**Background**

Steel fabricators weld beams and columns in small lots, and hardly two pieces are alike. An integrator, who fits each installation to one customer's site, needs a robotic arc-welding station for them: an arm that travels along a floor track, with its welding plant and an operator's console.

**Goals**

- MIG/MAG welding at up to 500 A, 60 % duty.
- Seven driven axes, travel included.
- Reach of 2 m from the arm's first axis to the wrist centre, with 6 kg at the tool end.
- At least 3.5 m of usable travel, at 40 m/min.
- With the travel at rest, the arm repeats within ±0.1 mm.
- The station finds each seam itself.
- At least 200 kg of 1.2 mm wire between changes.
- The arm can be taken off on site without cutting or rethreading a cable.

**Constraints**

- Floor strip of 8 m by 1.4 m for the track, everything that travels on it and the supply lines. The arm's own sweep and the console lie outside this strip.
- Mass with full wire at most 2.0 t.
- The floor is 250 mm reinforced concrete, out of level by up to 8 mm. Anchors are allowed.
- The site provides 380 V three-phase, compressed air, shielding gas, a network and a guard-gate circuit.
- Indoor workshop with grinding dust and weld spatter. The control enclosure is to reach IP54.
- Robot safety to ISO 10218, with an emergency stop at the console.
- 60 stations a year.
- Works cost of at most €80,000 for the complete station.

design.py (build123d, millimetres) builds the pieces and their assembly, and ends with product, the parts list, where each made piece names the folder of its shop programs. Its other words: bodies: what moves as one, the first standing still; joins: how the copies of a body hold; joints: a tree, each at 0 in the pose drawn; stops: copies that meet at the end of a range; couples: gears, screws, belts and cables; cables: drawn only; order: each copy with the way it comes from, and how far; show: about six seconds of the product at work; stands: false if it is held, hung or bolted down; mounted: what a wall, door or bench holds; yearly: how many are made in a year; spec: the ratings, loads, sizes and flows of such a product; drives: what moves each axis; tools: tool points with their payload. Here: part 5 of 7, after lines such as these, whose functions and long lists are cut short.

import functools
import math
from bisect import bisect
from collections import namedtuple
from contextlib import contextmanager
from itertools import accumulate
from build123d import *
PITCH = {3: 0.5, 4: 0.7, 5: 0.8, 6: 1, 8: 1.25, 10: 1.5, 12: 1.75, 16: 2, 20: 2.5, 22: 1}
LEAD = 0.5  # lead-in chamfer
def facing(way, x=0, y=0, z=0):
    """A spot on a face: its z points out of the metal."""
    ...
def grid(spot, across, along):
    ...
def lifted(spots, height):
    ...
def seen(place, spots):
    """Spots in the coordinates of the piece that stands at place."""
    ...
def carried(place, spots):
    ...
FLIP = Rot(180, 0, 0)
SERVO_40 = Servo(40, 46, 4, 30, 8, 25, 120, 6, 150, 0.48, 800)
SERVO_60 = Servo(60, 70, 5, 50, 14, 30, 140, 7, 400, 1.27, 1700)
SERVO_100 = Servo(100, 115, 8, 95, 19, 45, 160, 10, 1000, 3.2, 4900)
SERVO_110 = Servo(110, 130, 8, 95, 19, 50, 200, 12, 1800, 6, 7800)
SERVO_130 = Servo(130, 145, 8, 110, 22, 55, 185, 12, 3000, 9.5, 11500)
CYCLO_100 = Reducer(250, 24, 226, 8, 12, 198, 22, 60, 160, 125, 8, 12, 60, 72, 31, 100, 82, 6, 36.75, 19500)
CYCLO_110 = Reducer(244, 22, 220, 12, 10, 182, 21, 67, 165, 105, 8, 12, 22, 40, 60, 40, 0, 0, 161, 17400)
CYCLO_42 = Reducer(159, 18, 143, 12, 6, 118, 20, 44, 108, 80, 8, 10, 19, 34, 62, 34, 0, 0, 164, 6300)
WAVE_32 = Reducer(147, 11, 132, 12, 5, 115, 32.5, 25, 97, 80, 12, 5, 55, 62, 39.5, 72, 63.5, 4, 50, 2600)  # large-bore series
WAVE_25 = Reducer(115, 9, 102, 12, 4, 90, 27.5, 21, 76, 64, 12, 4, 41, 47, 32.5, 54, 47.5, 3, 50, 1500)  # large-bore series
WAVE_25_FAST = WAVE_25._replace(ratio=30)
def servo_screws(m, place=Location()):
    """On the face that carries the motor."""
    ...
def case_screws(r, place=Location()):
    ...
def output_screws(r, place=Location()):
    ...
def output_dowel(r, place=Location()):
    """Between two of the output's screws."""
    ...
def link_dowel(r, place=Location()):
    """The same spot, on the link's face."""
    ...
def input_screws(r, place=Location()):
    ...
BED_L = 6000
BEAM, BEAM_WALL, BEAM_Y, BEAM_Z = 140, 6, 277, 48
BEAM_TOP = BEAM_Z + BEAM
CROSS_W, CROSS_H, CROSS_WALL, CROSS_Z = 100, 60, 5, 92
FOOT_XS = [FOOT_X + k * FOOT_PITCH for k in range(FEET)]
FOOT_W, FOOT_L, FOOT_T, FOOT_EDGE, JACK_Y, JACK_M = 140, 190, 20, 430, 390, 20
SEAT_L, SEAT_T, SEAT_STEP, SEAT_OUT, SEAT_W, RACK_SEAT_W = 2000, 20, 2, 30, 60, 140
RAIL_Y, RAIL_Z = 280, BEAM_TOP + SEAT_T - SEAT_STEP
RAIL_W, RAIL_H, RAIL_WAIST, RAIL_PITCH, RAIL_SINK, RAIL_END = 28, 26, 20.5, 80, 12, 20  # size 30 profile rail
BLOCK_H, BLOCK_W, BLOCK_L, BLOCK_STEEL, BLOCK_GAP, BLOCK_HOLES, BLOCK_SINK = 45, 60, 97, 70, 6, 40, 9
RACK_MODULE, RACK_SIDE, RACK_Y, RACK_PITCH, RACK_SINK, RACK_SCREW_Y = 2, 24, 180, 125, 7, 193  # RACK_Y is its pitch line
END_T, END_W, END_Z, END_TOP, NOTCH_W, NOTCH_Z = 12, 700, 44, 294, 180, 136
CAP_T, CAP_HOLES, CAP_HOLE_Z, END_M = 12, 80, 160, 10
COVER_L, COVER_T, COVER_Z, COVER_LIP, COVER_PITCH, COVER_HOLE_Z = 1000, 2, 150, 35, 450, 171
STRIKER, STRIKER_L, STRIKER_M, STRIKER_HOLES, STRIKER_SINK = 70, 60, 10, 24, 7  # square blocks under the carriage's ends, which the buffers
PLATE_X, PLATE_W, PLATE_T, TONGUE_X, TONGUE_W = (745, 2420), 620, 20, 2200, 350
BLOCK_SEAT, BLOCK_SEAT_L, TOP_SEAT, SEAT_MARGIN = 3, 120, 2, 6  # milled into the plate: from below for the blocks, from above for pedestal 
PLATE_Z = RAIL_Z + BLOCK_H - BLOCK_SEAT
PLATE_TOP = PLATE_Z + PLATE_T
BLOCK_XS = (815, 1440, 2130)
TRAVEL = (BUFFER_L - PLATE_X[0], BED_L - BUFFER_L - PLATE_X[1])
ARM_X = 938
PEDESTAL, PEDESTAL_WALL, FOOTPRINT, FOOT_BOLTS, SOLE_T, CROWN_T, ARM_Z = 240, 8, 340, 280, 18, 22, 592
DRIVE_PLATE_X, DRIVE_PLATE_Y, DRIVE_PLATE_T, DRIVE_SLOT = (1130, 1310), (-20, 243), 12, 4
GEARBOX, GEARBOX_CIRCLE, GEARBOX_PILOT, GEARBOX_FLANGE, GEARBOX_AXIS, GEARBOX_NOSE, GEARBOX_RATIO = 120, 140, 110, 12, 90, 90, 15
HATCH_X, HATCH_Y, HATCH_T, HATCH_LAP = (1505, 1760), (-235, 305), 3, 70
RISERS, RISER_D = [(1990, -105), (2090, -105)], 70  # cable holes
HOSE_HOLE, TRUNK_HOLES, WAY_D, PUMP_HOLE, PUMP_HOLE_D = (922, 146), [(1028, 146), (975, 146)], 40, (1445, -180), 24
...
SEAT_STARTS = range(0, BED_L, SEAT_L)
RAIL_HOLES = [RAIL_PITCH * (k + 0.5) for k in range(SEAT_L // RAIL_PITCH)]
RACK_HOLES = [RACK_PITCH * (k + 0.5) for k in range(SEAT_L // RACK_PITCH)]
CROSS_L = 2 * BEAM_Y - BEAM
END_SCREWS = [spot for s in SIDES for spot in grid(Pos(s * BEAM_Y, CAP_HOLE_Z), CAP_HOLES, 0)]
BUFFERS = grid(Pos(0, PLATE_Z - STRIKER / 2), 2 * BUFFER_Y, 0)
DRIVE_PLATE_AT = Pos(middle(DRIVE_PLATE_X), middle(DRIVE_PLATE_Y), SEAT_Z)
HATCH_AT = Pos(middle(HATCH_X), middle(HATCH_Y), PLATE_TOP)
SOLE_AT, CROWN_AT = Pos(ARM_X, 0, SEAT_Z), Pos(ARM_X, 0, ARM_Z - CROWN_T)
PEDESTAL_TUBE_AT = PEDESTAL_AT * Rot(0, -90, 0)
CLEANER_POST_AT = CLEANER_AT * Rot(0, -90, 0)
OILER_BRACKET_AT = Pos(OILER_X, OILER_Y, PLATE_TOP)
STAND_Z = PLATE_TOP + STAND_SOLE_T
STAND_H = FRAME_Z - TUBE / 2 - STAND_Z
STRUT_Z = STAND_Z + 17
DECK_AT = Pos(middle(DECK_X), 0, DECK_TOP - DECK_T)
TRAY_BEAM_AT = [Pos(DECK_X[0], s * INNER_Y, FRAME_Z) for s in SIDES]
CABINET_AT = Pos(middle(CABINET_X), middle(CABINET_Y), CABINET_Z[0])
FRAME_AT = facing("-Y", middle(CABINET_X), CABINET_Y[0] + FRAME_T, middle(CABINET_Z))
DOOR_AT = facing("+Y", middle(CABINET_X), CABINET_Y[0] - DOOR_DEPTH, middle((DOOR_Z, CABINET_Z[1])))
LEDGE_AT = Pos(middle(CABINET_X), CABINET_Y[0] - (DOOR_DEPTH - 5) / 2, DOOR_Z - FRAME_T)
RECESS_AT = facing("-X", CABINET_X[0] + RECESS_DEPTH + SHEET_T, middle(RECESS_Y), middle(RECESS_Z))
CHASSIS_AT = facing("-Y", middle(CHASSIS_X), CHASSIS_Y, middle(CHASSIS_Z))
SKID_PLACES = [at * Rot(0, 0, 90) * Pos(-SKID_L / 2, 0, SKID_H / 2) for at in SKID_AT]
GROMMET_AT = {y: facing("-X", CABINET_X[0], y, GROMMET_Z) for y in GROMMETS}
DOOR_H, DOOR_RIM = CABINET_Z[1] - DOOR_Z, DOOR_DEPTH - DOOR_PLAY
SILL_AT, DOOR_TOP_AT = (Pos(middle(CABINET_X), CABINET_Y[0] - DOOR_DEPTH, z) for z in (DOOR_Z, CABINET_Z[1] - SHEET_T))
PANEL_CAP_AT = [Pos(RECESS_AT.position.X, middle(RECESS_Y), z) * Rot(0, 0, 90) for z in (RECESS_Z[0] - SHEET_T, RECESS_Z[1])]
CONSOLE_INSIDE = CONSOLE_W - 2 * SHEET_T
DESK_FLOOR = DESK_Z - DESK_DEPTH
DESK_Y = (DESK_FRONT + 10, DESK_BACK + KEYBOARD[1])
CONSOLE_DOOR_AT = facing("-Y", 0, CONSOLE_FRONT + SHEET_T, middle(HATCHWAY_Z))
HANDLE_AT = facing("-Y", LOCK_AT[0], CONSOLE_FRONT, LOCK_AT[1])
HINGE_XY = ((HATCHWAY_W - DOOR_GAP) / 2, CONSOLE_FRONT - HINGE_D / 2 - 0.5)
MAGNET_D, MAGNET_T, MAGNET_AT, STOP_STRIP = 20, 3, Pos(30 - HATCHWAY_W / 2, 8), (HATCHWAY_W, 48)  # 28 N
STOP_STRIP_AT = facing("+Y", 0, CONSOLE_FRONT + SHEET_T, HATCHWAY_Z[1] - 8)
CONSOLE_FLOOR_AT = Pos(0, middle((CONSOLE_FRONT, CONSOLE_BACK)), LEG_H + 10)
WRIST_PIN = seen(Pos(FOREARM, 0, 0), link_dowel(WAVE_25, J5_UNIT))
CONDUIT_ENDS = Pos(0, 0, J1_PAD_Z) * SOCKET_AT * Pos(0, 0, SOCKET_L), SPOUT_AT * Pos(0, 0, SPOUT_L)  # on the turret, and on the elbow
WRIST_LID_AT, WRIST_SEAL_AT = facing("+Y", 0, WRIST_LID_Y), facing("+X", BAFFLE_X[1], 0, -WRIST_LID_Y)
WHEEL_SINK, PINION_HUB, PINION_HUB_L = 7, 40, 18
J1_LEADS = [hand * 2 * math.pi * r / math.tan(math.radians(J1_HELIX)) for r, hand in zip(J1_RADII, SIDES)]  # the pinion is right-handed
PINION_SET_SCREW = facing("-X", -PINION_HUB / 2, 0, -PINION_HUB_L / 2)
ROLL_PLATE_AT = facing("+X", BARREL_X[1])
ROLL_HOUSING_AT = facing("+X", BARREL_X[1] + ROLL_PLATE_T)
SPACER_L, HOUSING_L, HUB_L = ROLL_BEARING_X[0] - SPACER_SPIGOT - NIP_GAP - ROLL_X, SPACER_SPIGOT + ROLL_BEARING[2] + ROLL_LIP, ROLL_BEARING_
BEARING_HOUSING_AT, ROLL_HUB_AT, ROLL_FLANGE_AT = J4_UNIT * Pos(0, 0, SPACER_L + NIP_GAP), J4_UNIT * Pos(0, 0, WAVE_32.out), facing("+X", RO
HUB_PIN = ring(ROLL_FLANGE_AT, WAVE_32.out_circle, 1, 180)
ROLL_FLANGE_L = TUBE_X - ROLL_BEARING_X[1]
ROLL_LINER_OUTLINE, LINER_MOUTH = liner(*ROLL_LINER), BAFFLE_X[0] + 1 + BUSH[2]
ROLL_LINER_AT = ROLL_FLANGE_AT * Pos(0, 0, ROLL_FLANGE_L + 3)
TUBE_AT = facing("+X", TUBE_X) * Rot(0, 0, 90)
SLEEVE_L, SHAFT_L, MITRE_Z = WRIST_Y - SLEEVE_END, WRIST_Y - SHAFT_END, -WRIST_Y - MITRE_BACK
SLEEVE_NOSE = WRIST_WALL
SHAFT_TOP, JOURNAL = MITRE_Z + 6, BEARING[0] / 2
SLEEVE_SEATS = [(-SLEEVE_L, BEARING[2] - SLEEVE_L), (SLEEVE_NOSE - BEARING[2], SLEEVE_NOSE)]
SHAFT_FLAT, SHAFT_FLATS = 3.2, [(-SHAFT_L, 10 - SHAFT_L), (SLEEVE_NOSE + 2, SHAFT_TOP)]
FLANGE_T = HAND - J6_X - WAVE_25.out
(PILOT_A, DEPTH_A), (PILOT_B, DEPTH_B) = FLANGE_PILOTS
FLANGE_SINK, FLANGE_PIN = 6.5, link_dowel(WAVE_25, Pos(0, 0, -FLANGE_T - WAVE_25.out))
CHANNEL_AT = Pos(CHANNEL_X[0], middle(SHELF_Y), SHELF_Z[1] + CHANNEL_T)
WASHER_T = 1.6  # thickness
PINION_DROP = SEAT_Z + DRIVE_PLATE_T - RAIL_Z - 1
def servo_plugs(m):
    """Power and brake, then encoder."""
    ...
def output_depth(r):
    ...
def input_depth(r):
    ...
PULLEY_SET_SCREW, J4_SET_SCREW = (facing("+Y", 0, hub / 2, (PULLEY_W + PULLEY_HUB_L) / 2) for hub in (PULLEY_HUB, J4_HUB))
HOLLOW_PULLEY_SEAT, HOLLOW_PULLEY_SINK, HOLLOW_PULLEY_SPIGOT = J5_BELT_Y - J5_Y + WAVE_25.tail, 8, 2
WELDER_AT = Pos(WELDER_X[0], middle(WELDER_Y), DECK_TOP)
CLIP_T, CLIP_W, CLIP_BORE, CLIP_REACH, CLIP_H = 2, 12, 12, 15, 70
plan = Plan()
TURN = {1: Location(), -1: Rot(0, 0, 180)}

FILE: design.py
END_AT = [Location(Plane((0, 0, 0), x_dir=(0, -1, 0), z_dir=(-1, 0, 0))), Location(Plane((BED_L, 0, 0), x_dir=(0, 1, 0), z_dir=(1, 0, 0)))]

# Bed: MAG fillet welds. It is then set on its feet, and takes rails and rack.
beams = plan.put("Bed beam", [Pos(BED_L / 2, s * BEAM_Y, BEAM_Z + BEAM / 2) * TURN[s] * Pos(-BED_L / 2, 0) for s in SIDES])
members = plan.put("Cross member", [Pos(x, -CROSS_L / 2, CROSS_Z) * Rot(0, 0, 90) for x in FOOT_XS], "+Z", 200, "weld", beams)
for s, beam in zip(SIDES, beams):
    plan.put("Foot plate", [Pos(x, s * (FOOT_EDGE - FOOT_L / 2), BEAM_Z - FOOT_T) * TURN[s] for x in FOOT_XS], "+Y" if s > 0 else "-Y", 250, "weld", [beam])
    plan.put("Rack seat" if s > 0 else "Rail seat", [Pos(x + SEAT_L / 2, s * RAIL_Y, BEAM_TOP) * TURN[s] * Pos(-SEAT_L / 2, 0) for x in SEAT_STARTS], "+Z", 60, "weld", [beam], singly=True)
    for end, side in zip(END_AT, (-s, s)):
        plan.put("Beam cap", end * Pos(side * BEAM_Y, BEAM_Z + BEAM / 2, -CAP_T), end, 40, "weld", [beam])
outriggers = plan.put("Outrigger", [Pos(x, CHAIN_Y + (CHAIN_TRAY[0] - OUTRIGGER[1]) / 2 + 3, TRAY_Z - OUTRIGGER[2]) for x in OUTRIGGER_XS], "+Y", 420, "weld", beams[:1])
trays = [plan.put("Chain tray", Pos(x + 1, CHAIN_Y, TRAY_Z), "+Z", 120, "weld", outriggers[k:k + 2]) for k, x in enumerate(TRAY_XS)]
plan.put("Limit flag", [Pos(x + end + s * (OVERTRAVEL - FLAG[0] / 2), LIMIT_Y - 6, BEAM_TOP) for x, end, s in zip(LIMIT_XS, TRAVEL, SIDES)], "+Z", 40, "weld", beams[1:])
plan.put("Weld stud", BED_EARTH, "+Z", 40, "weld", members[3:4])
plan.earth(lifted([BED_EARTH], 1))
plan.put("Weld stud", carried(CHAIN_ENDS[0], CHAIN_SCREWS), "+Z", 40, "weld", trays[1])
plan.put("Chain bracket", CHAIN_ENDS[0], "+Z", 40)
plan.put("Locking nut", lifted(carried(CHAIN_ENDS[0], CHAIN_SCREWS), 4), "+Z", 40)
jacks = [Pos(x, s * JACK_Y) for s in SIDES for x in FOOT_XS]
feet = plan.add("Levelling foot", jacks)
for foot, spindle in zip(feet, plan.add("Jack screw", jacks)):
    plan.step([foot, spindle], "-Z", 60)
plan.put("Lock nut", lifted(jacks, BEAM_Z), "+Z", 50)
for s in SIDES:
    rail = plan.add("Rail", Pos(0, s * RAIL_Y, RAIL_Z))
    plan.step(rail, "+Z", 60)
    plan.screw(8, 25, [Pos(x0 + x, s * RAIL_Y, RAIL_Z) for x0 in SEAT_STARTS for x in RAIL_HOLES], RAIL_H - RAIL_SINK)
plan.put("Rack", Pos(0, RACK_Y, RAIL_Z), "+Z", 60)
plan.screw(6, 30, [Pos(x0 + x, RACK_SCREW_Y, RAIL_Z) for x0 in SEAT_STARTS for x in RACK_HOLES], RACK_SIDE - RACK_SINK)

# Carriage and track drive
plan.on("carriage")
for k in (4, 2, 0):
    plan.put("Rail block", BLOCK_AT[k:k + 2], "-X", BLOCK_XS[k // 2] + 100)
with plan.group("carriage plate", "+Z", 120):
    plate = plan.put("Carriage plate", PLATE_AT)
    plan.pin(10, SOLE_PINS, plate)
    plan.put("Plate bushing 40", WAYS_UP, "+Z", 40, "snap", plate)
    plan.put("Plate bushing 70", Pos(*RISERS[1], PLATE_TOP), "+Z", 40, "snap", plate)
    plan.earth([CARRIAGE_EARTH], stud=False)
    plan.put("Limit switch", LIMIT_AT, "-Z", 20)
    plan.screw(6, 30, LIMIT_SCREWS, PLATE_T)
    plan.put("Striker", STRIKER_AT, "-Z", 20)
    plan.screw(STRIKER_M, 80, [at * spot for at in STRIKER_AT for spot in STRIKER_SCREWS], STRIKER - STRIKER_SINK)
    with plan.group("pinion guard", "-Z", 80):
        plan.put("Pinion guard", PINION_GUARD_AT)
        plan.step(plan.add("Felt pinion axle", FELT_AT) + plan.add("Felt pinion", FELT_AT * Pos(0, 0, FELT_Z), "felt pinion"), "+Z", 70)
        plan.put("Large washer", lifted([FELT_AT * FLIP], PINION_GUARD_T), "-Z", 20)
        plan.screw(6, 16, [FELT_AT * FLIP], PINION_GUARD_T + WASHER_T)
    plan.put("Large washer", lifted(PINION_GUARD_SCREWS, PINION_GUARD_T), "-Z", 20)
    plan.screw(6, 16, PINION_GUARD_SCREWS, PINION_GUARD_T + WASHER_T)
    duct = plan.put("Cable duct", DUCT_AT, "-Z", 20)
    plan.screw(6, 12, DUCT_SCREWS, DUCT_T)
    plan.put("Floor grommet", DUCT_OUTLET, "-Y", 12, "snap", duct)
plan.screw(8, 16, [at * spot for at in BLOCK_AT for spot in BLOCK_SCREWS], PLATE_T - BLOCK_SEAT - BLOCK_SINK)

with plan.group("track drive", "+Z", 150):
    plan.put("Gearbox plate", DRIVE_PLATE_AT)
    plan.step(plan.add("Track gearbox case", GEARBOX_AT) + plan.add("Track gearbox output", GEARBOX_AT * Rot(0, 0, 90), "track pinion") + plan.add("Track gearbox input", TRACK_MOTOR, "track rotor"), "+Z", 120)
    plan.screw(8, 22, GEARBOX_SCREWS, GEARBOX_FLANGE, singly=True)
    plan.put("Rack pinion", GEARBOX_AT * Pos(0, 0, -PINION_DROP) * Rot(0, 0, 90), "-Z", 50, body="track pinion")
    plan.screw(12, 25, [GEARBOX_AT * facing("-Z", z=-PINION_DROP)], body="track pinion")
plan.screw(10, 30, DRIVE_PLATE_SCREWS, DRIVE_PLATE_T)
track_motor = plan.servo(SERVO_110, TRACK_MOTOR, "track rotor", "+Y")
plan.screw(8, 25, servo_screws(SERVO_110, TRACK_MOTOR), SERVO_110.flange)
plan.on("bed")
for end in END_AT:
    with plan.group(f"end at {round(end.position.X)}", end, 80):
        plan.put("End plate", end)
        plan.put("Track buffer", [end * spot * FLIP for spot in BUFFERS], end * FLIP, 30)
    plan.screw(END_M, 25, carried(end, END_SCREWS), END_T, "ISO7380")
for s in SIDES:
    plan.put("Side cover", [Pos(x + COVER_L / 2, s * (BEAM_Y + BEAM / 2)) * TURN[s] for x in COVER_STARTS], "+Y" if s > 0 else "-Y", 120)
    plan.screw(6, 10, [facing("+Y" if s > 0 else "-Y", x0 + x, s * (BEAM_Y + BEAM / 2), COVER_HOLE_Z) for x0 in COVER_STARTS for x in COVER_HOLES], COVER_T, "ISO7380")
plan.on("carriage")
plan.put("Hatch", HATCH_AT, "+Z", 60)
plan.screw(6, 12, HATCH_SCREWS, HATCH_T, "ISO7380")
plan.put("Transformer", Pos(TRANSFORMER_X, 0, PLATE_TOP), "+Z", 100)
plan.screw(8, 20, TRANSFORMER_SCREWS, 4)
plan.put("Oiler bracket", OILER_BRACKET_AT, "+Z", 80)
plan.screw(8, 20, OILER_FOOT_SCREWS, OILER_BRACKET_T)
plan.put("Lubricator", Pos(OILER_X, OILER_Y, OILER_Z), "-Y", 200)
plan.screw(6, 12, OILER_SCREWS, OILER_BRACKET_T)
with plan.group("pedestal", "+Z", 300):
    tube = plan.put("Pedestal tube", PEDESTAL_TUBE_AT)
    plan.put("Pedestal sole", SOLE_AT, "-Z", 40, "weld", tube)
    crown = plan.put("Pedestal crown", CROWN_AT, "+Z", 40, "weld", tube)
    plan.pin(10, CROWN_PINS, crown)
plan.screw(12, 35, SOLE_SCREWS, SOLE_T)
junction = facing("+Y", JUNCTION_X, PEDESTAL / 2, JUNCTION_Z)
plan.put("Junction box", junction, "+Y", 200)
plan.screw(6, 12, JUNCTION_SCREWS, 4)
with plan.group("cleaner arm", "-X", 100):
    tube = plan.put("Cleaner arm", Pos(CLEANER_KNEE, 0, CLEANER_Z))
    plan.put("Cleaner flange", facing("-X", ARM_X - PEDESTAL / 2, 0, CLEANER_Z), "+X", 40, "weld", tube)
    plan.put("Cleaner post", CLEANER_POST_AT, CLEANER_AT, 80, "weld", tube)
plan.screw(8, 20, CLEANER_ARM_SCREWS, CLEANER_FLANGE_T)
for piece, spots, m, length in (("Air regulator", REGULATOR_SCREWS, 6, 16), ("Torch cleaner", CLEANER_SCREWS, 8, 20)):
    plan.put(piece, CLEANER_AT, "+Y", 200)
    plan.screw(m, length, carried(CLEANER_AT, spots), 6)

# Platform: one MAG-welded frame
with plan.group("platform", "+Z", 400):
    inner = plan.put("Tray beam", TRAY_BEAM_AT)
    ties = plan.put("Long tie", [Pos(x, TUBE / 2 - INNER_Y, FRAME_Z) * Rot(0, 0, 90) for x in (DECK_X[0] + TUBE / 2, DECK_X[1] - TUBE / 2, TRAY_BEAM_END - TUBE / 2)], "+Z", 60, "weld", inner)
    for s, beam in zip(SIDES, inner):
        out = "+Y" if s > 0 else "-Y"
        short = plan.put("Short tie", [Pos(x, s * (INNER_Y + TUBE / 2), FRAME_Z) * Rot(0, 0, s * 90) for x in (DECK_X[0] + TUBE / 2, DECK_X[1] - TUBE / 2)], out, 60, "weld", [beam])
        plan.put("Edge beam", Pos(DECK_X[0], s * OUTER_Y, FRAME_Z), out, 60, "weld", short)
        posts = plan.put("Stand post", [Pos(x, s * INNER_Y, STAND_Z) * Rot(0, -90, 0) for x in (DECK_X[0] + TUBE / 2, STAND_END - TUBE / 2)], "-Z", 60, "weld", [beam])
        plan.put("Strut", Pos(STAND_END, s * INNER_Y, STRUT_Z) * Rot(0, -STRUT_ANGLE, 0), out, 60, "weld", [beam, posts[1]])
        plan.put("Stand sole", STAND_SOLE_AT[s < 0], "-Z", 40, "weld", posts)
        plan.put("Stand panel", facing(out, middle((DECK_X[0], STAND_END)), s * (INNER_Y + TUBE / 2), STAND_Z + STAND_H / 2), out, 250, "weld", posts)
    arm = plan.put("Chain arm", Pos(CHAIN_DRIVER_AT.position.X, INNER_Y + TUBE / 2, FRAME_Z) * Rot(0, 0, 90), "+Y", 60, "weld", inner[:1])
    plan.put("Chain driver", CHAIN_DRIVER_AT, "-Z", 40, "weld", arm)
    deck = plan.put("Deck", DECK_AT, "+Z", 40, "weld", inner + ties[:2])
    plan.put("Mast pad", MAST_AT * Pos(0, 0, -MAST_PAD_T), "+Z", 40, "weld", inner[1:])
    tray = plan.put("Drum tray", Pos(DRUM_X, 0, DECK_TOP - DECK_T), "+Z", 40, "weld", inner + ties[2:])
    plan.put("Tray rim", Pos(DRUM_X, 0, DECK_TOP - DECK_T + TRAY_T), "+Z", 60, "weld", tray)
plan.screw(10, 25, [at * spot for at in STAND_SOLE_AT for spot in STAND_SOLE_SCREWS], STAND_SOLE_T)
plan.put("Chain bracket", CHAIN_ENDS[1], "-Z", 20)
plan.screw(6, 16, carried(CHAIN_ENDS[1], CHAIN_SCREWS), 4)
plan.put("Deck grommet", [Pos(*at, DECK_TOP) for at in RISERS], "+Z", 30, "snap", deck)
with plan.group("mast", "+Z", 100):
    mast = plan.put("Mast", MAST_AT * Pos(0, 0, MAST_FOOT_T))
    plan.put("Mast collar", Pos(MAST_X, -INNER_Y, COLLAR_Z), "+Z", 100, "weld", mast)
    plan.put("Mast foot", MAST_AT, "-Z", 40, "weld", mast)
    boom = plan.put("Boom", Pos(BOOM_X[0], -INNER_Y, MAST_TOP + TUBE / 2), "+Z", 60, "weld", mast)
    loops = plan.put("Cable loop", [Pos(x, -INNER_Y, MAST_TOP) for x in LOOP_XS], "-Z", 40, "weld", boom)
plan.screw(10, 25, MAST_SCREWS, MAST_FOOT_T)
swing = math.radians(BALANCER_SWING)
BALANCER_AT = Pos(LOOP_XS[0] - LOOP_R * math.sin(swing), -INNER_Y, MAST_TOP - LOOP_LEG - LOOP_R * math.cos(swing))
plan.put("Spring balancer", BALANCER_AT, "+Y", 80, join="snap", to=loops[:1])  # it hangs by a snap hook, free to swing and slide

# Controller: a seam-welded cabinet, then its units
with plan.group("cabinet", "+Z", 200):
    shell = plan.put("Cabinet shell", CABINET_AT)
    plan.clinch(4, SIDE_SCREWS, SHEET_T, shell)
    with plan.group("plug panel", "+X", 100):
        panel = plan.put("Plug panel", RECESS_AT, join="weld", to=shell)
        for cap, way in zip(PANEL_CAP_AT, ("-Z", "+Z")):
            plan.put("Panel cap", cap, way, 20, "weld", panel + shell)
        plan.clinch(4, plug_screws(SIGNAL_PLUG, PANEL_PLUGS), SHEET_T, panel)
    with plan.group("chassis", "-Y", 450):
        chassis = plan.put("Chassis", CHASSIS_AT, join="weld", to=shell)
        plan.put("Clinch stud", lifted(CHASSIS_EARTHS, -CHASSIS_T), "+Y", 30, "press", chassis)
    floor = plan.put("Cabinet floor", CABINET_AT, "-Z", 40, "weld", shell)
    plan.put("Skid", SKID_PLACES, "-Z", 40, "weld", floor)
    plan.put("Cabinet roof", CABINET_AT * Pos(0, 0, size(CABINET_Z) - SHEET_T), "+Z", 40, "weld", shell)
    with plan.group("cabinet frame", "-Y", 40):
        frame = plan.put("Cabinet frame", FRAME_AT, join="weld", to=shell)
        plan.clinch(6, LATCHES, FRAME_T, frame)
    plan.put("Door ledge", LEDGE_AT, "-Y", 40, "weld", frame)
plan.screw(6, 12, SKID_SCREWS, DECK_T, reach=62, singly=True)
for y, hole in GROMMETS.items():
    plan.put(f"Grommet {hole}", GROMMET_AT[y], "-X", 30, "snap", shell)
plan.put("Dust filter", CABINET_AT * Pos(*INLET_AT, -FILTER[2]), [("-Z", 5), ("-Y", 250)], join="magnet", to=floor)
plan.put("Brush grommet", [Pos(*at, CABINET_Z[0] + SHEET_T) for at in RISERS], "+Z", 30, "snap", floor)
plan.earth(CHASSIS_EARTHS)
plan.put("Panel socket", PANEL_PLUGS, "-X", 90)
plan.screw(4, 8, plug_screws(SIGNAL_PLUG, PANEL_PLUGS), 4)
for name, places in MODULE_AT.items():
    plan.put(name, places, "-Y", 450)
    plan.screw(4, 8, [at * spot for at in places for spot in module_screws(name)], MODULE_EAR, reach=450)
plan.put("Standoff", carried(BOARD_PLACE, BOARD_POSTS), "-Y", 450)
plan.put("Brake board", BOARD_PLACE * Pos(0, 0, STANDOFF_H), "-Y", 450)
plan.screw(3, 6, carried(BOARD_PLACE, BOARD_POSTS), STANDOFF_H + BOARD_T, reach=450)
plan.put("Encoder battery", TRACK_BATTERY_AT, "-Y", 450)
plan.screw(3, 6, carried(TRACK_BATTERY_AT, BATTERY_SCREWS), 2.5, reach=450)
for piece, at, travel in (("Isolator", ISOLATOR_PLACE, ISOLATOR_L + 10), ("Release box", RELEASE_PLACE, 20), ("Braking resistor", RESISTOR_PLACE, 20)):
    plan.put(piece, at, "+X", travel)
plan.screw(4, 8, SIDE_SCREWS, MODULE_EAR)
plan.put("Fan", FAN_PLACE, [("-X", 60), ("-Y", 300)])
plan.put("Outlet filter", OUTLET_AT, "+X", 20)
plan.screw(4, 12, FAN_SCREWS, SHEET_T + OUTLET_FLOOR, "ISO7380", reach=40)
plan.put("Door gasket", DOOR_AT * Pos(0, 0, DOOR_DEPTH - GASKET_T), "-Y", 40, "glue", frame)
with plan.group("cabinet door", "-Y", 100):
    door = plan.put("Cabinet door", DOOR_AT)
    plan.put("Door top", DOOR_TOP_AT, "+Z", 20, "weld", door)
    sill = plan.put("Door sill", SILL_AT, "-Z", 20, "weld", door)
    plan.clinch(4, DOOR_SCREWS, SHEET_T, sill)
    plan.put("Clinch stud", lifted([DOOR_EARTH], -SHEET_T), "-Z", 30, "press", sill)
    plan.put("Door rim", DOOR_AT * Pos(0, 0, DOOR_RIM - SHEET_T), "+Y", 20, "weld", door)
    plan.earth([DOOR_EARTH])
plan.put("Door latch", lifted(LATCHES, DOOR_DEPTH), "-Y", 60)
plan.screw(4, 8, DOOR_SCREWS, FRAME_T, "ISO7380")
plan.step(plan.add("Water cooler", WELDER_AT) + plan.add("Power source", WELDER_AT * Pos(0, 0, COOLER_H)), "+Y", 400)
plan.screw(8, 14, COOLER_SCREWS, DECK_T, reach=62, singly=True)
plan.put("Wire drum", Pos(DRUM_X, 0, DECK_TOP - DECK_T + TRAY_T), [("+Z", 70), ("+X", 600)], join="rests", to=tray)

# Arm, from the base out
with plan.group("arm", "+Z", 300):
    plan.on("carriage", ARM)
    plan.put("Base", Location())
    plan.put("Stop plate", STOP_AT, "-X", 30)
    plan.put("Box back", BOX_BACK_AT, "-X", 30)
    plan.screw(STOP_M, 40, STOP_SCREWS, STOP_T + BOX_BACK_T)
    guard = plan.put("Cable guard", Pos(0, 0, BASE_DECK[0]), "-Z", 330)
    plan.screw(4, 12, GUARD_SCREWS, GUARD_FLANGE_T)
    plan.put("Harness clamp", Pos(0, 0, BASE_DECK[0] - GUARD_FLANGE_T), "-Z", 180, "press", guard)
    plan.earth([BASE_EARTH], stud=False)
    plan.on("turret")
    with plan.group("turret", "+Z", 200):
        j1 = plan.reducer("J1 reducer", J1_UNIT, "turret", "carriage", "J1 input")
        plan.pin(10, output_dowel(CYCLO_100, J1_UNIT), j1[1:2], "carriage")
        plan.put("J1 wheel", Pos(0, 0, J1_GEAR_Z), "+Z", 40, body="J1 input")
        plan.screw(6, 20, input_screws(CYCLO_100, J1_UNIT), J1_FACE - 2 - WHEEL_SINK, body="J1 input")
        with plan.group("turret casting", "+Z", 120):
            turret = plan.put("Turret", Location())
            plan.put("Shaft seal", Pos(0, 0, SEAL_Z), "-Z", 90, "press", turret)
        plan.screw(12, 40, case_screws(CYCLO_100, J1_UNIT), CYCLO_100.flange)
    plan.screw(12, 40, output_screws(CYCLO_100, J1_UNIT), size(BASE_DECK), body="carriage")
    for ports in (J1_PORT_AT + LIFTING_AT, J2_PORT_AT):
        plan.screw(PORT_M, 8, ports, standard="ISO4026")
    with plan.group("J1 motor", [("+Z", J1_FACE + 1), ("+Z", 100)]):
        j1_motor = plan.servo(SERVO_110, J1_MOTOR, "J1 rotor")
        pinion = J1_MOTOR * Pos(0, 0, J1_PAD_Z - J1_GEAR_Z - J1_FACE)
        plan.put("J1 pinion", pinion, "-Z", 60, body="J1 rotor")
        plan.screw(5, 8, [pinion * PINION_SET_SCREW], 8 + (SERVO_110.shaft - PINION_HUB) / 2, "ISO4026", "J1 rotor")
    plan.steps[-1].update({"lead": J1_LEADS[0], "at": list((ARM * J1_MOTOR).position)})  # it turns as its teeth go into mesh
    plan.screw(8, 25, servo_screws(SERVO_110, J1_MOTOR), SERVO_110.flange)
    with plan.group("harness box", "-X", 100):
        box = plan.put("Harness box", Pos(0, 0, J1_PAD_Z))
        plan.put("Conduit fitting", CONDUIT_ENDS[0], CONDUIT_ENDS[0], 30, "snap", box)
    plan.screw(5, 14, CLAMP_BOX_SCREWS, 5, reach=70)
    with plan.group("J2 reducer", "-Y", 200):
        j2 = plan.reducer("J2 reducer", J2_UNIT, "turret", "lower arm", "J2 rotor")
        plan.pin(10, output_dowel(CYCLO_110, J2_UNIT), j2[1:2], "lower arm")
    plan.screw(10, 40, case_screws(CYCLO_110, J2_UNIT), CYCLO_110.flange)
    j2_motor = plan.servo(SERVO_130, J2_MOTOR, "J2 rotor", "+Y")
    plan.screw(8, 25, servo_screws(SERVO_130, J2_MOTOR), SERVO_130.flange)
    plan.on("lower arm", LOWER)
    plan.put("Lower arm", Location(), "-Y", 150)
    plan.screw(12, 35, seen(Pos(SHOULDER[0], 0, SHOULDER[1]), output_screws(CYCLO_110, J2_UNIT)), LOWER_HUB_Y - LOWER_FLOOR)
    plan.on("elbow", ELBOW)
    with plan.group("elbow", "+Y", 200):
        elbow = plan.put("Elbow", Location())
        plan.screw(PORT_M, 8, J3_PORT_AT, standard="ISO4026")
        with plan.group("J3 reducer", "-Y", 130):
            j3 = plan.reducer("J3 reducer", J3_UNIT, "elbow", "lower arm", "J3 rotor")
            plan.pin(10, output_dowel(CYCLO_42, J3_UNIT), j3[1:2], "lower arm")
        plan.screw(6, 30, case_screws(CYCLO_42, J3_UNIT), CYCLO_42.flange)
        j3_motor = plan.servo(SERVO_100, J3_MOTOR, "J3 rotor", "+Y")
        plan.screw(8, 25, servo_screws(SERVO_100, J3_MOTOR), SERVO_100.flange)
        plan.on("elbow", FORE)
        plan.pin(6, ROLL_PINS, elbow)
        with plan.group("J4 drive", "+X", 200):
            plan.put("Roll housing", ROLL_HOUSING_AT)
            with plan.group("J4 reducer", "+X", 100):
                j4 = plan.reducer("J4 reducer", J4_UNIT, "elbow", "forearm", "J4 input")
                plan.put("J4 pulley", J4_BELT_AT, "-X", 30, body="J4 input")
                plan.screw(4, 12, input_screws(WAVE_32, J4_UNIT), PULLEY_W - J4_PULLEY_SINK, body="J4 input")
            plan.screw(5, 20, case_screws(WAVE_32, J4_UNIT), WAVE_32.flange)
            with plan.group("roll plate", "-X", 60):
                plate = plan.put("Roll plate", ROLL_PLATE_AT)
                plan.put("Roll seal", ROLL_HOUSING_AT * Pos(0, 0, ROLL_SPIGOT) * FLIP, "+X", 30, "press", plate)
            with plan.group("J4 motor", "-X", 60):
                plan.put("J4 motor plate", J4_MOTOR)
                j4_motor = plan.servo(SERVO_60, J4_MOTOR, "J4 rotor", "-X")
                plan.screw(5, 14, servo_screws(SERVO_60, J4_MOTOR), SERVO_60.flange)
                pulley = J4_BELT_AT * Pos(J4_CENTRES, 0) * FLIP
                plan.put("J4 motor pulley", pulley, "+X", 40, body="J4 rotor")
                plan.screw(4, 5, [pulley * J4_SET_SCREW], 5 + (SERVO_60.shaft - J4_HUB) / 2, "ISO4026", "J4 rotor")
            plan.screw(5, 25, LOBE_SCREWS, ROLL_PLATE_T + J4_PLATE_T)
            plan.steps.append({"put": plan.add("J4 belt", J4_BELT_AT), "in_place": "wound"})  # endless: it is laid in before the roll plate, and the motor is slid in to catch it
        plan.screw(6, 70, ROLL_SCREWS, ROLL_X - BARREL_X[1] - ROLL_SINK)
        plan.put("Bearing spacer", J4_UNIT, "+X", 40)
    plan.screw(10, 35, output_screws(CYCLO_42, J3_UNIT), UPPER_HUB_Y - UPPER_FLOOR, body="lower arm")
    plan.on("forearm", FORE)
    with plan.group("roll hub", "+X", 60):
        hub = plan.put("Roll hub", ROLL_HUB_AT)
        for pin in (link_dowel(WAVE_32, J4_UNIT), HUB_PIN):
            plan.pin(4, pin, hub)
        inner = plan.add("Roller ring inner", facing("+X", ROLL_BEARING_X[0]))
        plan.step(plan.add("Roller ring outer", facing("+X", ROLL_BEARING_X[0]), "elbow") + inner, "+X", 30)
        plan.join("press", inner, hub)
    plan.put("Bearing housing", BEARING_HOUSING_AT, "+X", 40, body="elbow")
    plan.screw(5, 45, BEARING_SCREWS, SPACER_L + NIP_GAP + HOUSING_L - BEARING_SINK, body="elbow")
    plan.put("Roll flange", ROLL_FLANGE_AT, "+X", 40)
    plan.screw(5, 40, output_screws(WAVE_32, J4_UNIT), HUB_L + ROLL_FLANGE_L + 3)
    plan.put("Roll liner", ROLL_LINER_AT, "+X", 130)
    plan.screw(4, 10, LINER_SCREWS, ROLL_LINER[3])
    plan.put("Cable clip", CLIP_AT, "+X", 30)
    plan.screw(4, 10, [CLIP_AT], CLIP_T)
    with plan.group("forearm", "+X", 90):
        fork = plan.put("Fork", Location())
        plan.pin(6, FORK_PINS, fork)
        plan.put("Drain plug", FORK_DRAIN_AT * Pos(0, 0, -LEAD), "-Z", 20)
        with plan.group("cable horn", "+X", 200):
            horn = plan.put("Cable horn", Location(), join="glue", to=fork)  # polyurethane sealant, all round
            plan.put("Cable wiper", WIPER_AT * FLIP, "-X", 20, "press", horn)
        plan.put("Forearm tube", TUBE_AT, "-X", 40)
        plan.screw(6, 25, FORK_SCREWS, FOREARM_WEB)
    plan.screw(6, 22, TUBE_SCREWS, FOREARM_FLANGE_T, singly=True)
    j5 = plan.reducer("Wrist reducer", J5_UNIT, "forearm", "wrist", "J5 input", "+Y", 80, WRIST_BEND)
    plan.screw(4, 20, case_screws(WAVE_25, J5_UNIT), WAVE_25.flange)
    plan.put("J5 pulley", facing("-Y", FOREARM, J5_BELT_Y), "-Y", 40, body="J5 input")
    plan.screw(3, 12, input_screws(WAVE_25, J5_UNIT), PULLEY_W / 2 - HOLLOW_PULLEY_SEAT - HOLLOW_PULLEY_SINK, body="J5 input")
    plan.on("wrist", WRIST)
    HUB = facing("+Y", 0, WRIST_Y)
    with plan.group("J6 shaft", "+Y", 120):
        sleeve, shaft = plan.put("Bearing sleeve", HUB), plan.put("Wrist shaft", HUB, "+Y", 130, body="J6 shaft")
        for (z, _), way in zip(SLEEVE_SEATS, ("-Y", "+Y")):
            outer, inner = plan.add("Bearing outer ring", HUB * Pos(0, 0, z)), plan.add("Bearing inner ring", HUB * Pos(0, 0, z), "J6 shaft")
            plan.step(outer + inner, way, 40)
            plan.join("press", outer, sleeve)
            plan.join("press", inner, shaft)
    with plan.group("wrist housing", "+Y", 130):
        plan.pin(4, WRIST_PIN, plan.put("Wrist housing", Location(), join="glue", to=sleeve))  # retaining compound
    plan.screw(4, 16, seen(Pos(FOREARM, 0, 0), output_screws(WAVE_25, J5_UNIT)), WRIST_WALL)
    plan.put("Shim", HUB * Pos(0, 0, SLEEVE_NOSE), "+Y", 110, body="J6 shaft")  # it is chosen to set the mitre gears' backlash
    plan.put("Mitre pinion", HUB * Pos(0, 0, MITRE_Z), "+Y", 110, body="J6 shaft")
    plan.screw(3, 10, [HUB * Pos(0, 0, SHAFT_TOP)], 3, body="J6 shaft")
    with plan.group("J6 reducer", "+X", 80):
        j6 = plan.reducer("J6 reducer", J6_UNIT, "wrist", "flange", "J6 input")
        plan.put("Mitre wheel", facing("-X", MITRE_BACK), "-X", 30, body="J6 input")
        plan.screw(3, 8, input_screws(WAVE_25, J6_UNIT), MITRE_WEB, body="J6 input")
    plan.screw(4, 16, case_screws(WAVE_25, J6_UNIT), WAVE_25.flange)
    with plan.group("wrist lid", "+Y", 90):
        lid = plan.put("Wrist lid", WRIST_LID_AT)
        plan.put("Wrist seal", WRIST_LID_AT * WRIST_SEAL_AT * FLIP, "+X", 20, "press", lid)
    plan.screw(3, 8, WRIST_LID_SCREWS, WRIST_LID_T)
    for port in WRIST_PORTS:
        plan.screw(6, 8, [port], standard="ISO4026")
    plan.on("flange")
    with plan.group("tool flange", "+X", 30):
        flange = plan.put("Tool flange", facing("+X", HAND))
        for pin in (FLANGE_PIN, TOOL_PIN):
            plan.pin(4, carried(facing("+X", HAND), pin), flange)
    plan.screw(4, 10, output_screws(WAVE_25, J6_UNIT), FLANGE_T - FLANGE_SINK)
    with plan.group("wrist liner", "+X", 90):
        tube = plan.put("Wrist liner", facing("+X", HAND - DEPTH_B), join="glue", to=flange)  # retaining compound
        plan.put("Cable bush", facing("-X", LINER_MOUTH), "-X", 20, "press", tube)
    pulley = HUB * Pos(0, 0, J6_BELT_Y - WRIST_Y) * Rot(0, 0, 90) * FLIP
    j6_pulley = plan.put("J6 pulley", pulley, "-Y", 40, body="J6 shaft")
    plan.screw(4, 5, [pulley * PULLEY_SET_SCREW], 5 + SHAFT_FLAT - PULLEY_HUB / 2, "ISO4026", "J6 shaft")
    plan.on("forearm", FORE)
    wrist_motors, motor_pulleys = {}, {}
    for joint, at, y, turn, belt in (("J5", J5_MOTOR, J5_BELT_Y, Location(), "J5 belt"), ("J6", J6_MOTOR, J6_BELT_Y, FLIP, "J6 belt")):
        with plan.group(f"{joint} motor", "-Y", 160):
            plan.put("Motor plate", at)
            wrist_motors[joint] = plan.servo(SERVO_40, at, f"{joint} rotor", "+Y")
            plan.screw(4, 10, servo_screws(SERVO_40, at), SERVO_40.flange)
            pulley = at * Pos(0, 0, FORK_FLOOR - y) * turn
            motor_pulleys[joint] = plan.put("Pulley", pulley, "-Y", 40, body=f"{joint} rotor")[0]
            plan.screw(4, 5, [pulley * PULLEY_SET_SCREW], 5 + (SERVO_40.shaft - PULLEY_HUB) / 2, "ISO4026", f"{joint} rotor")
        plan.screw(4, 12, carried(at, PLATE_SLOTS), MOTOR_PLATE_T)
        plan.steps.append({"put": plan.add(belt, BELT_LINE * Pos(0, 0, FORK_FLOOR - y)), "in_place": "wound"})  # endless: slipped over the pulleys while the motor is slid in
    plan.put("Fork cover", Location(), "-Y", 60)
    plan.screw(4, 20, FORK_COVER_SPOTS, FORK_COVER_GRIP)
    plan.on("elbow", ELBOW)
    with plan.group("elbow cover", "-Y", 100):
        cover = plan.put("Elbow cover", Location())
        plan.put("Conduit fitting", CONDUIT_ENDS[1], CONDUIT_ENDS[1], 30, "snap", cover)
    plan.screw(4, 20, ELBOW_COVER_SCREWS, ELBOW_COVER_H - 20)
    plan.on("carriage", ARM)
    plan.put("Connector box", BOX_AT, "-X", 60)
    with plan.group("connector lid", "-X", 80):
        plan.put("Connector lid", LID_AT)
        plan.put("Trunk connector", BASE_PLUGS, "-X", 40)
        plan.put("Welding connector", WELD_PLUG, "-X", 40)
        plan.screw(4, 8, plug_screws(TRUNK_PLUG, [*BASE_PLUGS, WELD_PLUG]), 4)
        plan.put("Encoder battery", BATTERY_AT, "+X", 40)
        plan.screw(3, 6, carried(BATTERY_AT, BATTERY_SCREWS), 2.5)
    plan.screw(5, 110, BOX_SCREWS, STOP_T + BOX_BACK_T + BOX_L + BOX_LID_T)
plan.on("carriage", ARM)
plan.screw(16, 35, grid(Location(), FOOT_BOLTS, FOOT_BOLTS), BASE_FLANGE - 7, singly=True)

# Spool holder, feeder, torch and scanner
plan.on("lower arm", LOWER)
with plan.group("spool holder", "-Y", 100):
    plan.put("Spool bracket", facing("-Y", 0, SPOOL_Y, 0))
    plan.step(plan.add("Spool hub", SPOOL_HUB_AT) + plan.add("Spool cover", SPOOL_HUB_AT), "-Y", 60)
    plan.screw(8, 14, carried(SPOOL_HUB_AT, SPOOL_HUB_SCREWS), SPOOL_T)
plan.screw(10, 20, SPOOL_SCREWS, SPOOL_T)
plan.on("elbow", ELBOW)
plan.put("Feeder channel", CHANNEL_AT, "+Z", 220)
plan.screw(6, 16, SHELF_SCREWS, CHANNEL_T, "ISO7380")
plan.put("Wire feeder", Location(), "+Z", 200)
plan.screw(6, 12, FEEDER_SCREWS, CHANNEL_T)
plan.on("flange", TOOL)
with plan.group("torch adapter", "+X", 30):
    plan.pin(4, carried(facing("+X"), TORCH_PIN), plan.put("Torch adapter", facing("+X")))
plan.put("Torch", Location(), "+X", 40)
plan.screw(4, 25, TOOL_SCREWS, ADAPTER_T + 6)
with plan.group("scanner", "+Z", 80):
    plan.put("Sensor post", Location())
    plan.put("Laser scanner", Location(), "+X", 40)
    plan.screw(6, 100, SENSOR_SCREWS, size(SENSOR_POST[0]))
plan.screw(5, 35, POST_SCREWS, SENSOR_POST[1] - 6)

# Console: TIG corner seams
plan.on("bed", CONSOLE)

with plan.group("console", "+Z", 100):
    sides = plan.put("Console side", [facing("+X", x) for x in (-CONSOLE_W / 2, CONSOLE_INSIDE / 2)])
    with plan.group("console floor", "+Y", 500):
        floor = plan.put("Console floor", CONSOLE_FLOOR_AT, join="weld", to=sides)
        plan.clinch(4, COMPUTER_SCREWS, SHEET_T, floor)
    desk = plan.put("Console desk", Pos(0, middle(DESK_Y), DESK_FLOOR), "+Y", 700, "weld", sides)
    front = plan.put("Console front", Location(), "-Y", 300, "weld", sides)
    strip = plan.put("Door stop", STOP_STRIP_AT, "+Y", 500, "weld", front)
    with plan.group("console hood", "+Z", 600):
        hood = plan.put("Console hood", Location(), join="weld", to=sides)
        plan.clinch(4, MONITOR_SCREWS + KEYS_SCREWS, SHEET_T, hood)
    plan.put("Console back", facing("-Y", 0, CONSOLE_BACK), "+Y", 60, "weld", sides)
    hinges = [Pos(*HINGE_XY, z) for z in HINGE_ZS]
    plan.put("Hinge pin half", hinges, "-Y", 30, "weld", front)
plan.put("Door magnet", STOP_STRIP_AT * MAGNET_AT, "-Y", 30, "glue", strip)
plan.put("Floor grommet", CONSOLE_WAY_AT, "+Z", 30, "snap", floor)
plan.put("Computer", COMPUTER_AT, [("+Z", 40), ("-Y", 500)])
plan.screw(4, 8, COMPUTER_SCREWS, 3)
plan.put("Monitor", MONITOR_AT, MONITOR_AT, 80)
plan.screw(4, 8, MONITOR_SCREWS, 4, "ISO7380")
with plan.group("buttons", KEYS_AT, 70):
    plan.put("Button plate", KEYS_AT)
    plan.put("Push button", carried(KEYS_AT, lifted(BUTTONS[:-1], SHEET_T)), KEYS_AT, 60)
    plan.put("Stop button", carried(KEYS_AT, lifted(BUTTONS[-1:], SHEET_T)), KEYS_AT, 60)
    plan.put("Panel nut", [KEYS_AT * spot * FLIP for spot in BUTTONS], KEYS_AT * FLIP, 50)
plan.screw(4, 8, KEYS_SCREWS, SHEET_T, "ISO7380")
plan.put("Keyboard", Pos(0, DESK_BACK + 30, DESK_FLOOR + SHEET_T), [("-Y", 180), ("+Z", 130)], join="rests", to=desk)
plan.on("console door")
with plan.group("console door", [("+Z", HINGE_L), ("-Y", 60)]):
    door = plan.put("Console door", CONSOLE_DOOR_AT)
    plan.put("Hinge socket half", hinges, "-Y", 30, "weld", door)
    plan.put("Door handle", HANDLE_AT, "-Y", 30)
    plan.screw(4, 8, grid(HANDLE_AT * FLIP, 0, 50), SHEET_T)
plan.steps[-1]["turn"] = {"at": list((CONSOLE * hinges[0]).position), "axis": [0, 0, 1], "angle": 90}  # it is hung while open

# ---------------------------------------------------------------- entries of the product
STEEL, SHEET, IRON, C45, GEAR_STEEL = "mild steel S235", "steel DC01", "cast iron", "steel C45", "alloy steel 42CrMo4"
ALU, CAST_ALU = "aluminium 6061-T6", "aluminium A356"
WHITE, GREY, BLACK, BLUE = "#e6e6e6 paint", "#858585 paint", "#1a1a1a paint", "#2a6cd0 paint"
ARM_PAINT, BASE_PAINT, CONSOLE_PAINT = "#ccd3e0 paint", "#4a5456 paint", "#d6d6d6 paint"
RAIL_SET = "profile rail and carriages 30, standard, 5960 long, 38.7 kN"
RACK_SET = "ground rack and pinion set, module 2, 30 teeth, 5960 long in butted lengths"
TRACK_GEARBOX = "right-angle planetary gearbox 120, 15 to 1, 230 N m"
FELT_PINION = "felt lubricating pinion, module 2, 18 teeth, on its hollow axle with push-in fitting"
FOOT = "levelling foot M20 with hexagon spindle, plate 130 x 100, for two anchors"
WELDER = "pulse MIG/MAG power source 500 A, 3 x 380 V, on its water cooler"
SPOOL_HOLDER = "spool hub 50 mm for S300, with brake, brass inserts and dust cover"
ROLLER_RING = "sealed crossed roller bearing 110 x 135 x 12, preloaded, 12.5 kN, 24.1 kN static"
HINGE = "weld-on bullet hinge 10 x 50, lift-off, 18 kg a pair"
REDUCERS = {"J1 reducer": (CYCLO_100, "hollow cycloidal reducer 100C, 36.75 to 1, 980 N m"), "J2 reducer": (CYCLO_110, "cycloidal reducer 110E, 161 to 1, 1078 N m"),
            "J3 reducer": (CYCLO_42, "cycloidal reducer 42N, 164 to 1, 412 N m"), "J4 reducer": (WAVE_32, "sealed large-bore strain wave gear without output bearing, size 32, bore 55, input with six M4, 50 to 1, 43 N m"),
            "Wrist reducer": (WAVE_25, "large-bore strain wave gear, size 25, bore 41, input with six M3, 50 to 1, 22 N m"),
            "J6 reducer": (WAVE_25_FAST, "large-bore strain wave gear, size 25, bore 41, input with six M3, 30 to 1, 15 N m")}


def xyz(place, x=0, y=0, z=0):
    return [round(v, 3) for v in (place * Pos(x, y, z)).position]


def threads(spots, m, depth, male=False):
    return [{"male": male, "d": m, "pitch": PITCH[m], "from": xyz(spot), "to": xyz(spot, z=-depth)} for spot in spots]


def made(material, finish):
    return {"material": material, "finish": finish}


def bought(name, finish, grams, material, tapped=None):
    return {"bought": name, "finish": finish, "material": material, "grams": round(grams, 1), **({"threads": tapped} if tapped else {})}


def belt(teeth):
    return {**bought(f"timing belt round-tooth 3 mm, 9 wide, endless, {teeth * BELT_PITCH} long, {teeth} teeth", "black rubber", 0.06 * teeth, "rubber"), "flexible": True}


def units():
    """Servos, reducers and screws."""
    for m in (SERVO_40, SERVO_60, SERVO_100, SERVO_110, SERVO_130):
        name = f"AC servo motor {m.side}, 220 V {m.watts} W, {m.torque} N m, to 6000 rpm, with 24 V brake and absolute encoder"
        for part, share in (("stator", 0.6), ("rotor", 0.2), ("brake", 0.16), ("encoder", 0.04)):
            yield f"Servo {m.watts} W {part}", bought(name, "steel" if part == "rotor" else ARM_PAINT if m.side > 40 else BLACK, share * m.grams, "steel")
    for piece, (r, name) in REDUCERS.items():
        yield f"{piece} case", bought(name, ARM_PAINT, 0.65 * r.grams, "alloy steel")
        yield f"{piece} output", bought(name, "bright steel", 0.3 * r.grams, "bearing steel", threads(output_screws(r), r.out_screw, output_depth(r)))
        yield f"{piece} input", bought(name, "bright steel", 0.05 * r.grams, "alloy steel", threads(input_screws(r), r.in_screw, input_depth(r)))
    for piece, (standard, m, length) in plan.screws.items():
        yield piece, {"bought": f"{standard} M{m}x{length}", "finish": "zinc steel"}


def foldered(pieces):
    return {name: entry if "bought" in entry else {"folder": name.lower().replace(" ", "_"), **entry} for name, entry in pieces.items()}


def hinge(name, on, moves, place, way, turns=None, **more):
    axis = [round(v, 6) for v in Plane(place * facing(way)).z_dir]
    return {"name": name, "type": "hinge", "on": on, "moves": moves, "at": xyz(place), "axis": axis, **({"range": turns} if turns else {}), **more}


def drive(joint, motor, m, ratio, efficiency, gearing, speed, drag=0, **more):
    """Torque at the joint: the motor's, less what the idle reducer takes of it, as far as the gearing bears it in steady work and at start and stop."""
    rated, peak = (min((times * m.torque - drag) * ratio * efficiency, most) for times, most in zip((1, 3), gearing))
    return {"joint": joint, "by": motor, "rated": round(rated), "peak": round(peak), "speed": speed, "brake": True, **more}


def couple(follows, driver, ratio, between, **more):
    return {"follows": follows, "drive": driver, "ratio": ratio, "between": between, **more}


# ---------------------------------------------------------------- cables
def run(body, frame, *corners):
    return [(body, (frame * Pos(*corner)).position) for corner in corners]


def lead(body, spot, out):
    """Straight out of a plug."""
    return run(body, spot, (0, 0, 0), (0, 0, out))


def lane(route, radius, turn):
    """The way of one cable in a bundle, beside the bundle's middle line."""
    steps = [(b[1] - a[1]).normalized() for a, b in zip(route, route[1:])]
    side, beside = Plane((0, 0, 0), z_dir=steps[0]).x_dir.rotate(Axis((0, 0, 0), steps[0]), turn) * radius, []
    for (body, point), a, b in zip(route, steps[:1] + steps, steps + steps[-1:]):
        mitred = side - a * (side.dot(b) / (1 + a.dot(b)))
        beside.append((body, point + mitred))
        side = mitred - b * mitred.dot(b)
    return beside


def bend(corner, radius):
    """Cables bend as widely as the conduit, the sleeve or the energy chain in which they lie."""
    for corners, wide in ((CONDUIT[1:-1], CONDUIT_BEND), (ROUND_J1_MOTOR, SLEEVE_BEND)):
        if any((corner - at).length < CONDUIT_D / 2 for _, at in corners):
            return wide
    return CHAIN_R if corner.X == LOOP_X and abs(corner.Y - CHAIN_Y) < CHAIN[0] / 2 else radius


def cable(d, route, finish="black rubber", radius=60):
    """Straight from corner to corner, and round each corner as widely as there is room, up to the radius."""
    radii = [bend(corner, radius) for _, corner in route[1:-1]]
    steps = [b[1] - a[1] for a, b in zip(route, route[1:])]
    ways = [step.normalized() for step in steps]
    wanted = [0, *(r * math.tan(math.radians(a.get_angle(b)) / 2) for r, a, b in zip(radii, ways, ways[1:])), 0]
    room = [min(1, (step.length - 1.5) / max(a + b, 1)) for step, a, b in zip(steps, wanted, wanted[1:])]
    through = [(*route[0], ways[0])]
    for k, (body, corner) in enumerate(route[1:-1], 1):
        back = wanted[k] * min(room[k - 1], room[k])
        through += [(body, corner - ways[k - 1] * back, ways[k - 1]), (body, corner + ways[k] * back, ways[k])][back < 1:]
    through.append((*route[-1], ways[-1]))
    return {"d": d, "finish": finish, "through": [[body, [round(v, 1) for v in p], [round(v, 3) for v in way]] for body, p, way in through]}


def carriage(*corners):
    return run("carriage", Location(), *corners)


def terminal(name, k=0, end=-1, x=0):
    """From a unit's upper (1) or lower (-1) terminals, out into the controller's wiring plane."""
    _, h, d = MODULES[name][0]
    return run("carriage", MODULE_AT[name][k] * Pos(x, end * (h / 2 - 14)), (0, 0, d + 8), (0, 0, WIRING))


def board_terminal(x, y):
    return run("carriage", BOARD_PLACE * Pos(x, y), (0, 0, STANDOFF_H + BOARD_T + 10), (0, 0, WIRING))


def inward(spot, depth, reach=60):
    """From the back of a unit in the controller's wall."""
    return lead("carriage", spot * Pos(0, 0, -depth) * FLIP, reach)


def wire(d, a, b, finish="black rubber"):
    return cable(d, a + b[::-1], finish, 4 * d)


WIRING, GATHER_Z, BEHIND_X, OVER_Z, FLOOR_Z, CONDUIT_BEND, SLEEVE_BEND = 250, CABINET_Z[0] + 100, 2445, 494, 10, 200, 100
TRUNK_Z, HOSE_Z, GREASE_Z = PLATE_Z - 73, PLATE_Z - 42, PLATE_Z - GREASE_DROP
CHAIN_ZS = [end.position.Z + s * CHAIN[1] / 2 for end, s in zip(CHAIN_ENDS, SIDES)]
LOOP_X = CHAIN_END - 2 * CHAIN_R - 200
WORK, MAINS, GAS, AIR, LOW_VOLTS, NETWORK, STOP, FENCE = -50, -25, -7, 5, 17, 29, 41, 52  # their places across the energy chain, with a divider between each two
EARTH_WIRE, STOP_WIRE, SUPPLY_WIRE = "#9cc43c plastic", "yellow plastic", "blue plastic"


def rolling(y):
    """Round the loop of the energy chain, to its bracket under the platform."""
    return run("bed", Location(), *((LOOP_X, CHAIN_Y + y, z) for z in CHAIN_ZS)) + carriage((CHAIN_END, CHAIN_Y + y, CHAIN_ZS[1]))


def trailing(y, back_to):
    """From the floor into the tray, along the energy chain, and back under the platform to an x."""
    end, turn = TRAY_XS[1] + TRAY_L, CHAIN_END + 180 + y
    floor_ = run("bed", Location(), (end + 360 - y, 760 - y, FLOOR_Z), (end + 360 - y, CHAIN_Y + y, FLOOR_Z), (end + 180, CHAIN_Y + y, FLOOR_Z), (end + 40, CHAIN_Y + y, CHAIN_ZS[0]))
    return floor_ + rolling(y) + carriage((turn, CHAIN_Y + y, CHAIN_ZS[1]), (turn, 60 - y, OVER_Z), (back_to, 60 - y, OVER_Z))


def riser(y):
    """From the energy chain up into the controller."""
    x = RISERS[0][0] + 0.6 * (y - 8)
    return trailing(y, x) + carriage((x, RISERS[0][1], OVER_Z), (x, RISERS[0][1], GATHER_Z))


def down(dx, dy, z):
    """From the controller's wiring plane down through its floor and the deck."""
    x, y = RISERS[1][0] + dx, RISERS[1][1] + dy
    return carriage((x, CHASSIS_Y - WIRING, GATHER_Z), (x, y, GATHER_Z), (x, y, z))


def up(hole, y, z):
    """Out of the duct's end, and up beside the pedestal."""
    return carriage((hole[0], y, TRUNK_Z), (*hole, TRUNK_Z), (*hole, z))


POWER_WAY = down(-9, 13, TRUNK_Z) + up(TRUNK_HOLES[0], -20, PLATE_TOP + 130)
SIGNAL_WAY = down(-7, -12, TRUNK_Z) + up(TRUNK_HOLES[1], -60, PLATE_TOP + 60)
HOSE_WAY = down(16, 0, HOSE_Z) + carriage((RISERS[1][0] + 16, 30, HOSE_Z), (HOSE_HOLE[0], 30, HOSE_Z), (*HOSE_HOLE, HOSE_Z), (*HOSE_HOLE, PLATE_TOP + 44))
TO_WELD_PLUG = carriage((940, 340, 330), (1010, 400, 500), (1010, 480, 630)) + lead("carriage", ARM * WELD_PLUG * Pos(0, 0, TRUNK_PLUG.top + GLAND_L), 95)[::-1]
OUTLET_WAY = down(-16, -16, DUCT_OUTLET.position.Z) + run("carriage", DUCT_OUTLET, (0, 0, -24), (0, 0, 34))
TO_WELDER = down(16, 0, OVER_Z) + carriage((BEHIND_X, RISERS[1][1], OVER_Z), (BEHIND_X, 100, OVER_Z))
FROM_PUMP = carriage((PUMP_HOLE[0], OILER_Y, OILER_Z + 60), (*PUMP_HOLE, OILER_Z + 60), (*PUMP_HOLE, DUCT_OUTLET.position.Z))
TO_CLEANER = carriage((835, 138, 335), (835, 138, CLEANER_Z - 6), (780, 138, CLEANER_Z - 6), (780, 29, CLEANER_Z - 6), (CLEANER_KNEE, 29, CLEANER_Z - 6)) + run("carriage", CLEANER_AT, (0, 36, 60))
SOCKET_X, DIVE = middle(CLAMP_BOX[0]), J1_PAD_Z - CONDUIT_Z + 8
THROUGH_J1 = run("carriage", ARM, (4, 0, BOX_WINDOW_Z)) + run("turret", ARM, (0, -2, J1_PAD_Z + 48))
ROUND_J1_MOTOR = run("turret", ARM, (10, 242, J1_PAD_Z + 56), (SOCKET_X, 246, J1_PAD_Z + 88), (SOCKET_X, CONDUIT_Y + 88, J1_PAD_Z + 88))
CONDUIT = (run("turret", ARM * CONDUIT_ENDS[0], (0, 0, FITTING_H)) + run("turret", ARM, (SOCKET_X, CONDUIT_Y - DIVE, J1_PAD_Z - DIVE), (-155, -134, CONDUIT_Z + 8), (-30, -222, 306))
           + run("lower arm", LOWER, (-8, -210, -14), (-40, -140, 110), (-92, -140, 300), (-84, -140, 540), (-62, -140, 640), (-30, -172, 770)) + run("elbow", ELBOW * CONDUIT_ENDS[1], (0, 0, 26), (0, 0, -FITTING_WALL - 4)))
HARNESS = THROUGH_J1 + ROUND_J1_MOTOR + CONDUIT[1:-1] + run("elbow", ELBOW, (136, -99.5, 164), (140, -10, 204))
BACK_OUT = run("elbow", ELBOW, (20, 0, ELBOW_RISE))
WIRE_BIGHT = (1500, -10, 950), (1100, 600, 950)
DRIVERS = {"track": ("Large drive", 0), "J1": ("Large drive", 1), "J2": ("Large drive", 2), "J3": ("Large drive", 3), "J4": ("Small drive", 0), "J5": ("Small drive", 1), "J6": ("Small drive", 2)}
MOTOR_CABLES = {"track": 9, "J1": 9, "J2": 11, "J3": 7, "J4": 5, "J5": 5, "J6": 5}  # cores of 1.5, 1.5, 2.5, 1 and 0.5 mm2
ENCODER_CABLE, CURRENT_CABLE, POWER_TRUNK, SIGNAL_TRUNK = 4, 14, 24, 18
STRANDS = ("J3", "J3 encoder", "water", "J4 encoder", "feeder", "J5 encoder", "gas", "J4", "J5", "J6", "J6 encoder", "scanner")
BESIDE_HARNESS = {"J1": (-11, 11), "J2": (-15.5, 0), "J1 encoder": (-12, -12), "J2 encoder": (-6, -17)}  # in the bore of J1


def strand(name):
    """They lie round the welding current's cable; together they are 29 mm across, in the conduit's bore of 31."""
    return 11, 360 * STRANDS.index(name) / len(STRANDS)


def through_j4(k):
    """One of four leads, under the torch cable; past the liner a clip takes their pull."""
    y, (dy, dz), clip = 5.2 * (k - 1.5), (4.8 * (k // 2 - 0.5), 4.8 * (k % 2 - 0.5)), (CLIP_AT * Pos(CLIP_REACH, 0, CLIP_H)).position
    return run("elbow", FORE, (BARREL_X[1] - 30, y, -19)) + run("forearm", FORE, (TUBE_X + 18, y, -19), (clip.X - 26, dy, clip.Z + dz), (clip.X + 14, dy, clip.Z + dz), (FORK_X - 30, y, -24), (FORK_X + 30, y, -24))


def motor_leads():
    """Power with brake, and encoder: from the base's two connectors to each of the arm's motors."""
    motors = (("turret", ARM * J1_MOTOR, SERVO_110), ("turret", ARM * J2_MOTOR, SERVO_130), ("elbow", ELBOW * J3_MOTOR, SERVO_100),
              ("elbow", FORE * J4_MOTOR, SERVO_60), ("forearm", FORE * J5_MOTOR, SERVO_40), ("forearm", FORE * J6_MOTOR, SERVO_40))
    for k, (body, frame, m) in enumerate(motors):
        for signal, (socket, plug) in enumerate(zip(BASE_PLUGS[::-1], servo_plugs(m))):
            name, y, z = f"J{k + 1}" + " encoder" * signal, 22 - 44 * signal, BOX_WINDOW_Z + 8 * k - 20
            d = ENCODER_CABLE if signal else MOTOR_CABLES[name]
            route = lead("carriage", ARM * socket * Pos(0, BOX_Z - z, -14) * FLIP, 14) + run("carriage", ARM, (BASE_PAD_X - STOP_T - 16, y, z), (-100, y, z))
            if k < 2:
                route += run("carriage", ARM, (*BESIDE_HARNESS[name], BOX_WINDOW_Z)) + run("turret", ARM, (*BESIDE_HARNESS[name], 400), (-16, 110 + 20 * signal, 400 + 10 * k))
            else:
                route += lane(HARNESS, *strand(name))
            if k in (2, 3):
                route += lane(HARNESS[-1:] + BACK_OUT, 24, 45 * (2 * k + signal))[1:] + run("elbow", ELBOW, (20, 170 + 10 * signal, ELBOW_RISE - 10 * k), *[(-110, 170, 120)] * (k == 2))
            if k > 3:
                route += through_j4(2 * k + signal - 8)
            if k == 4:  # over the J6 motor, and under the cable horn
                over = -26 if signal else -30
                route += run("forearm", frame, (120, over, plug.position.Z), (44, over, plug.position.Z))
            yield cable(d, route + lead(body, frame * plug, 44 - plug.position.X if k == 4 else 4 * d)[::-1], radius=60 if d > 7 else 40)
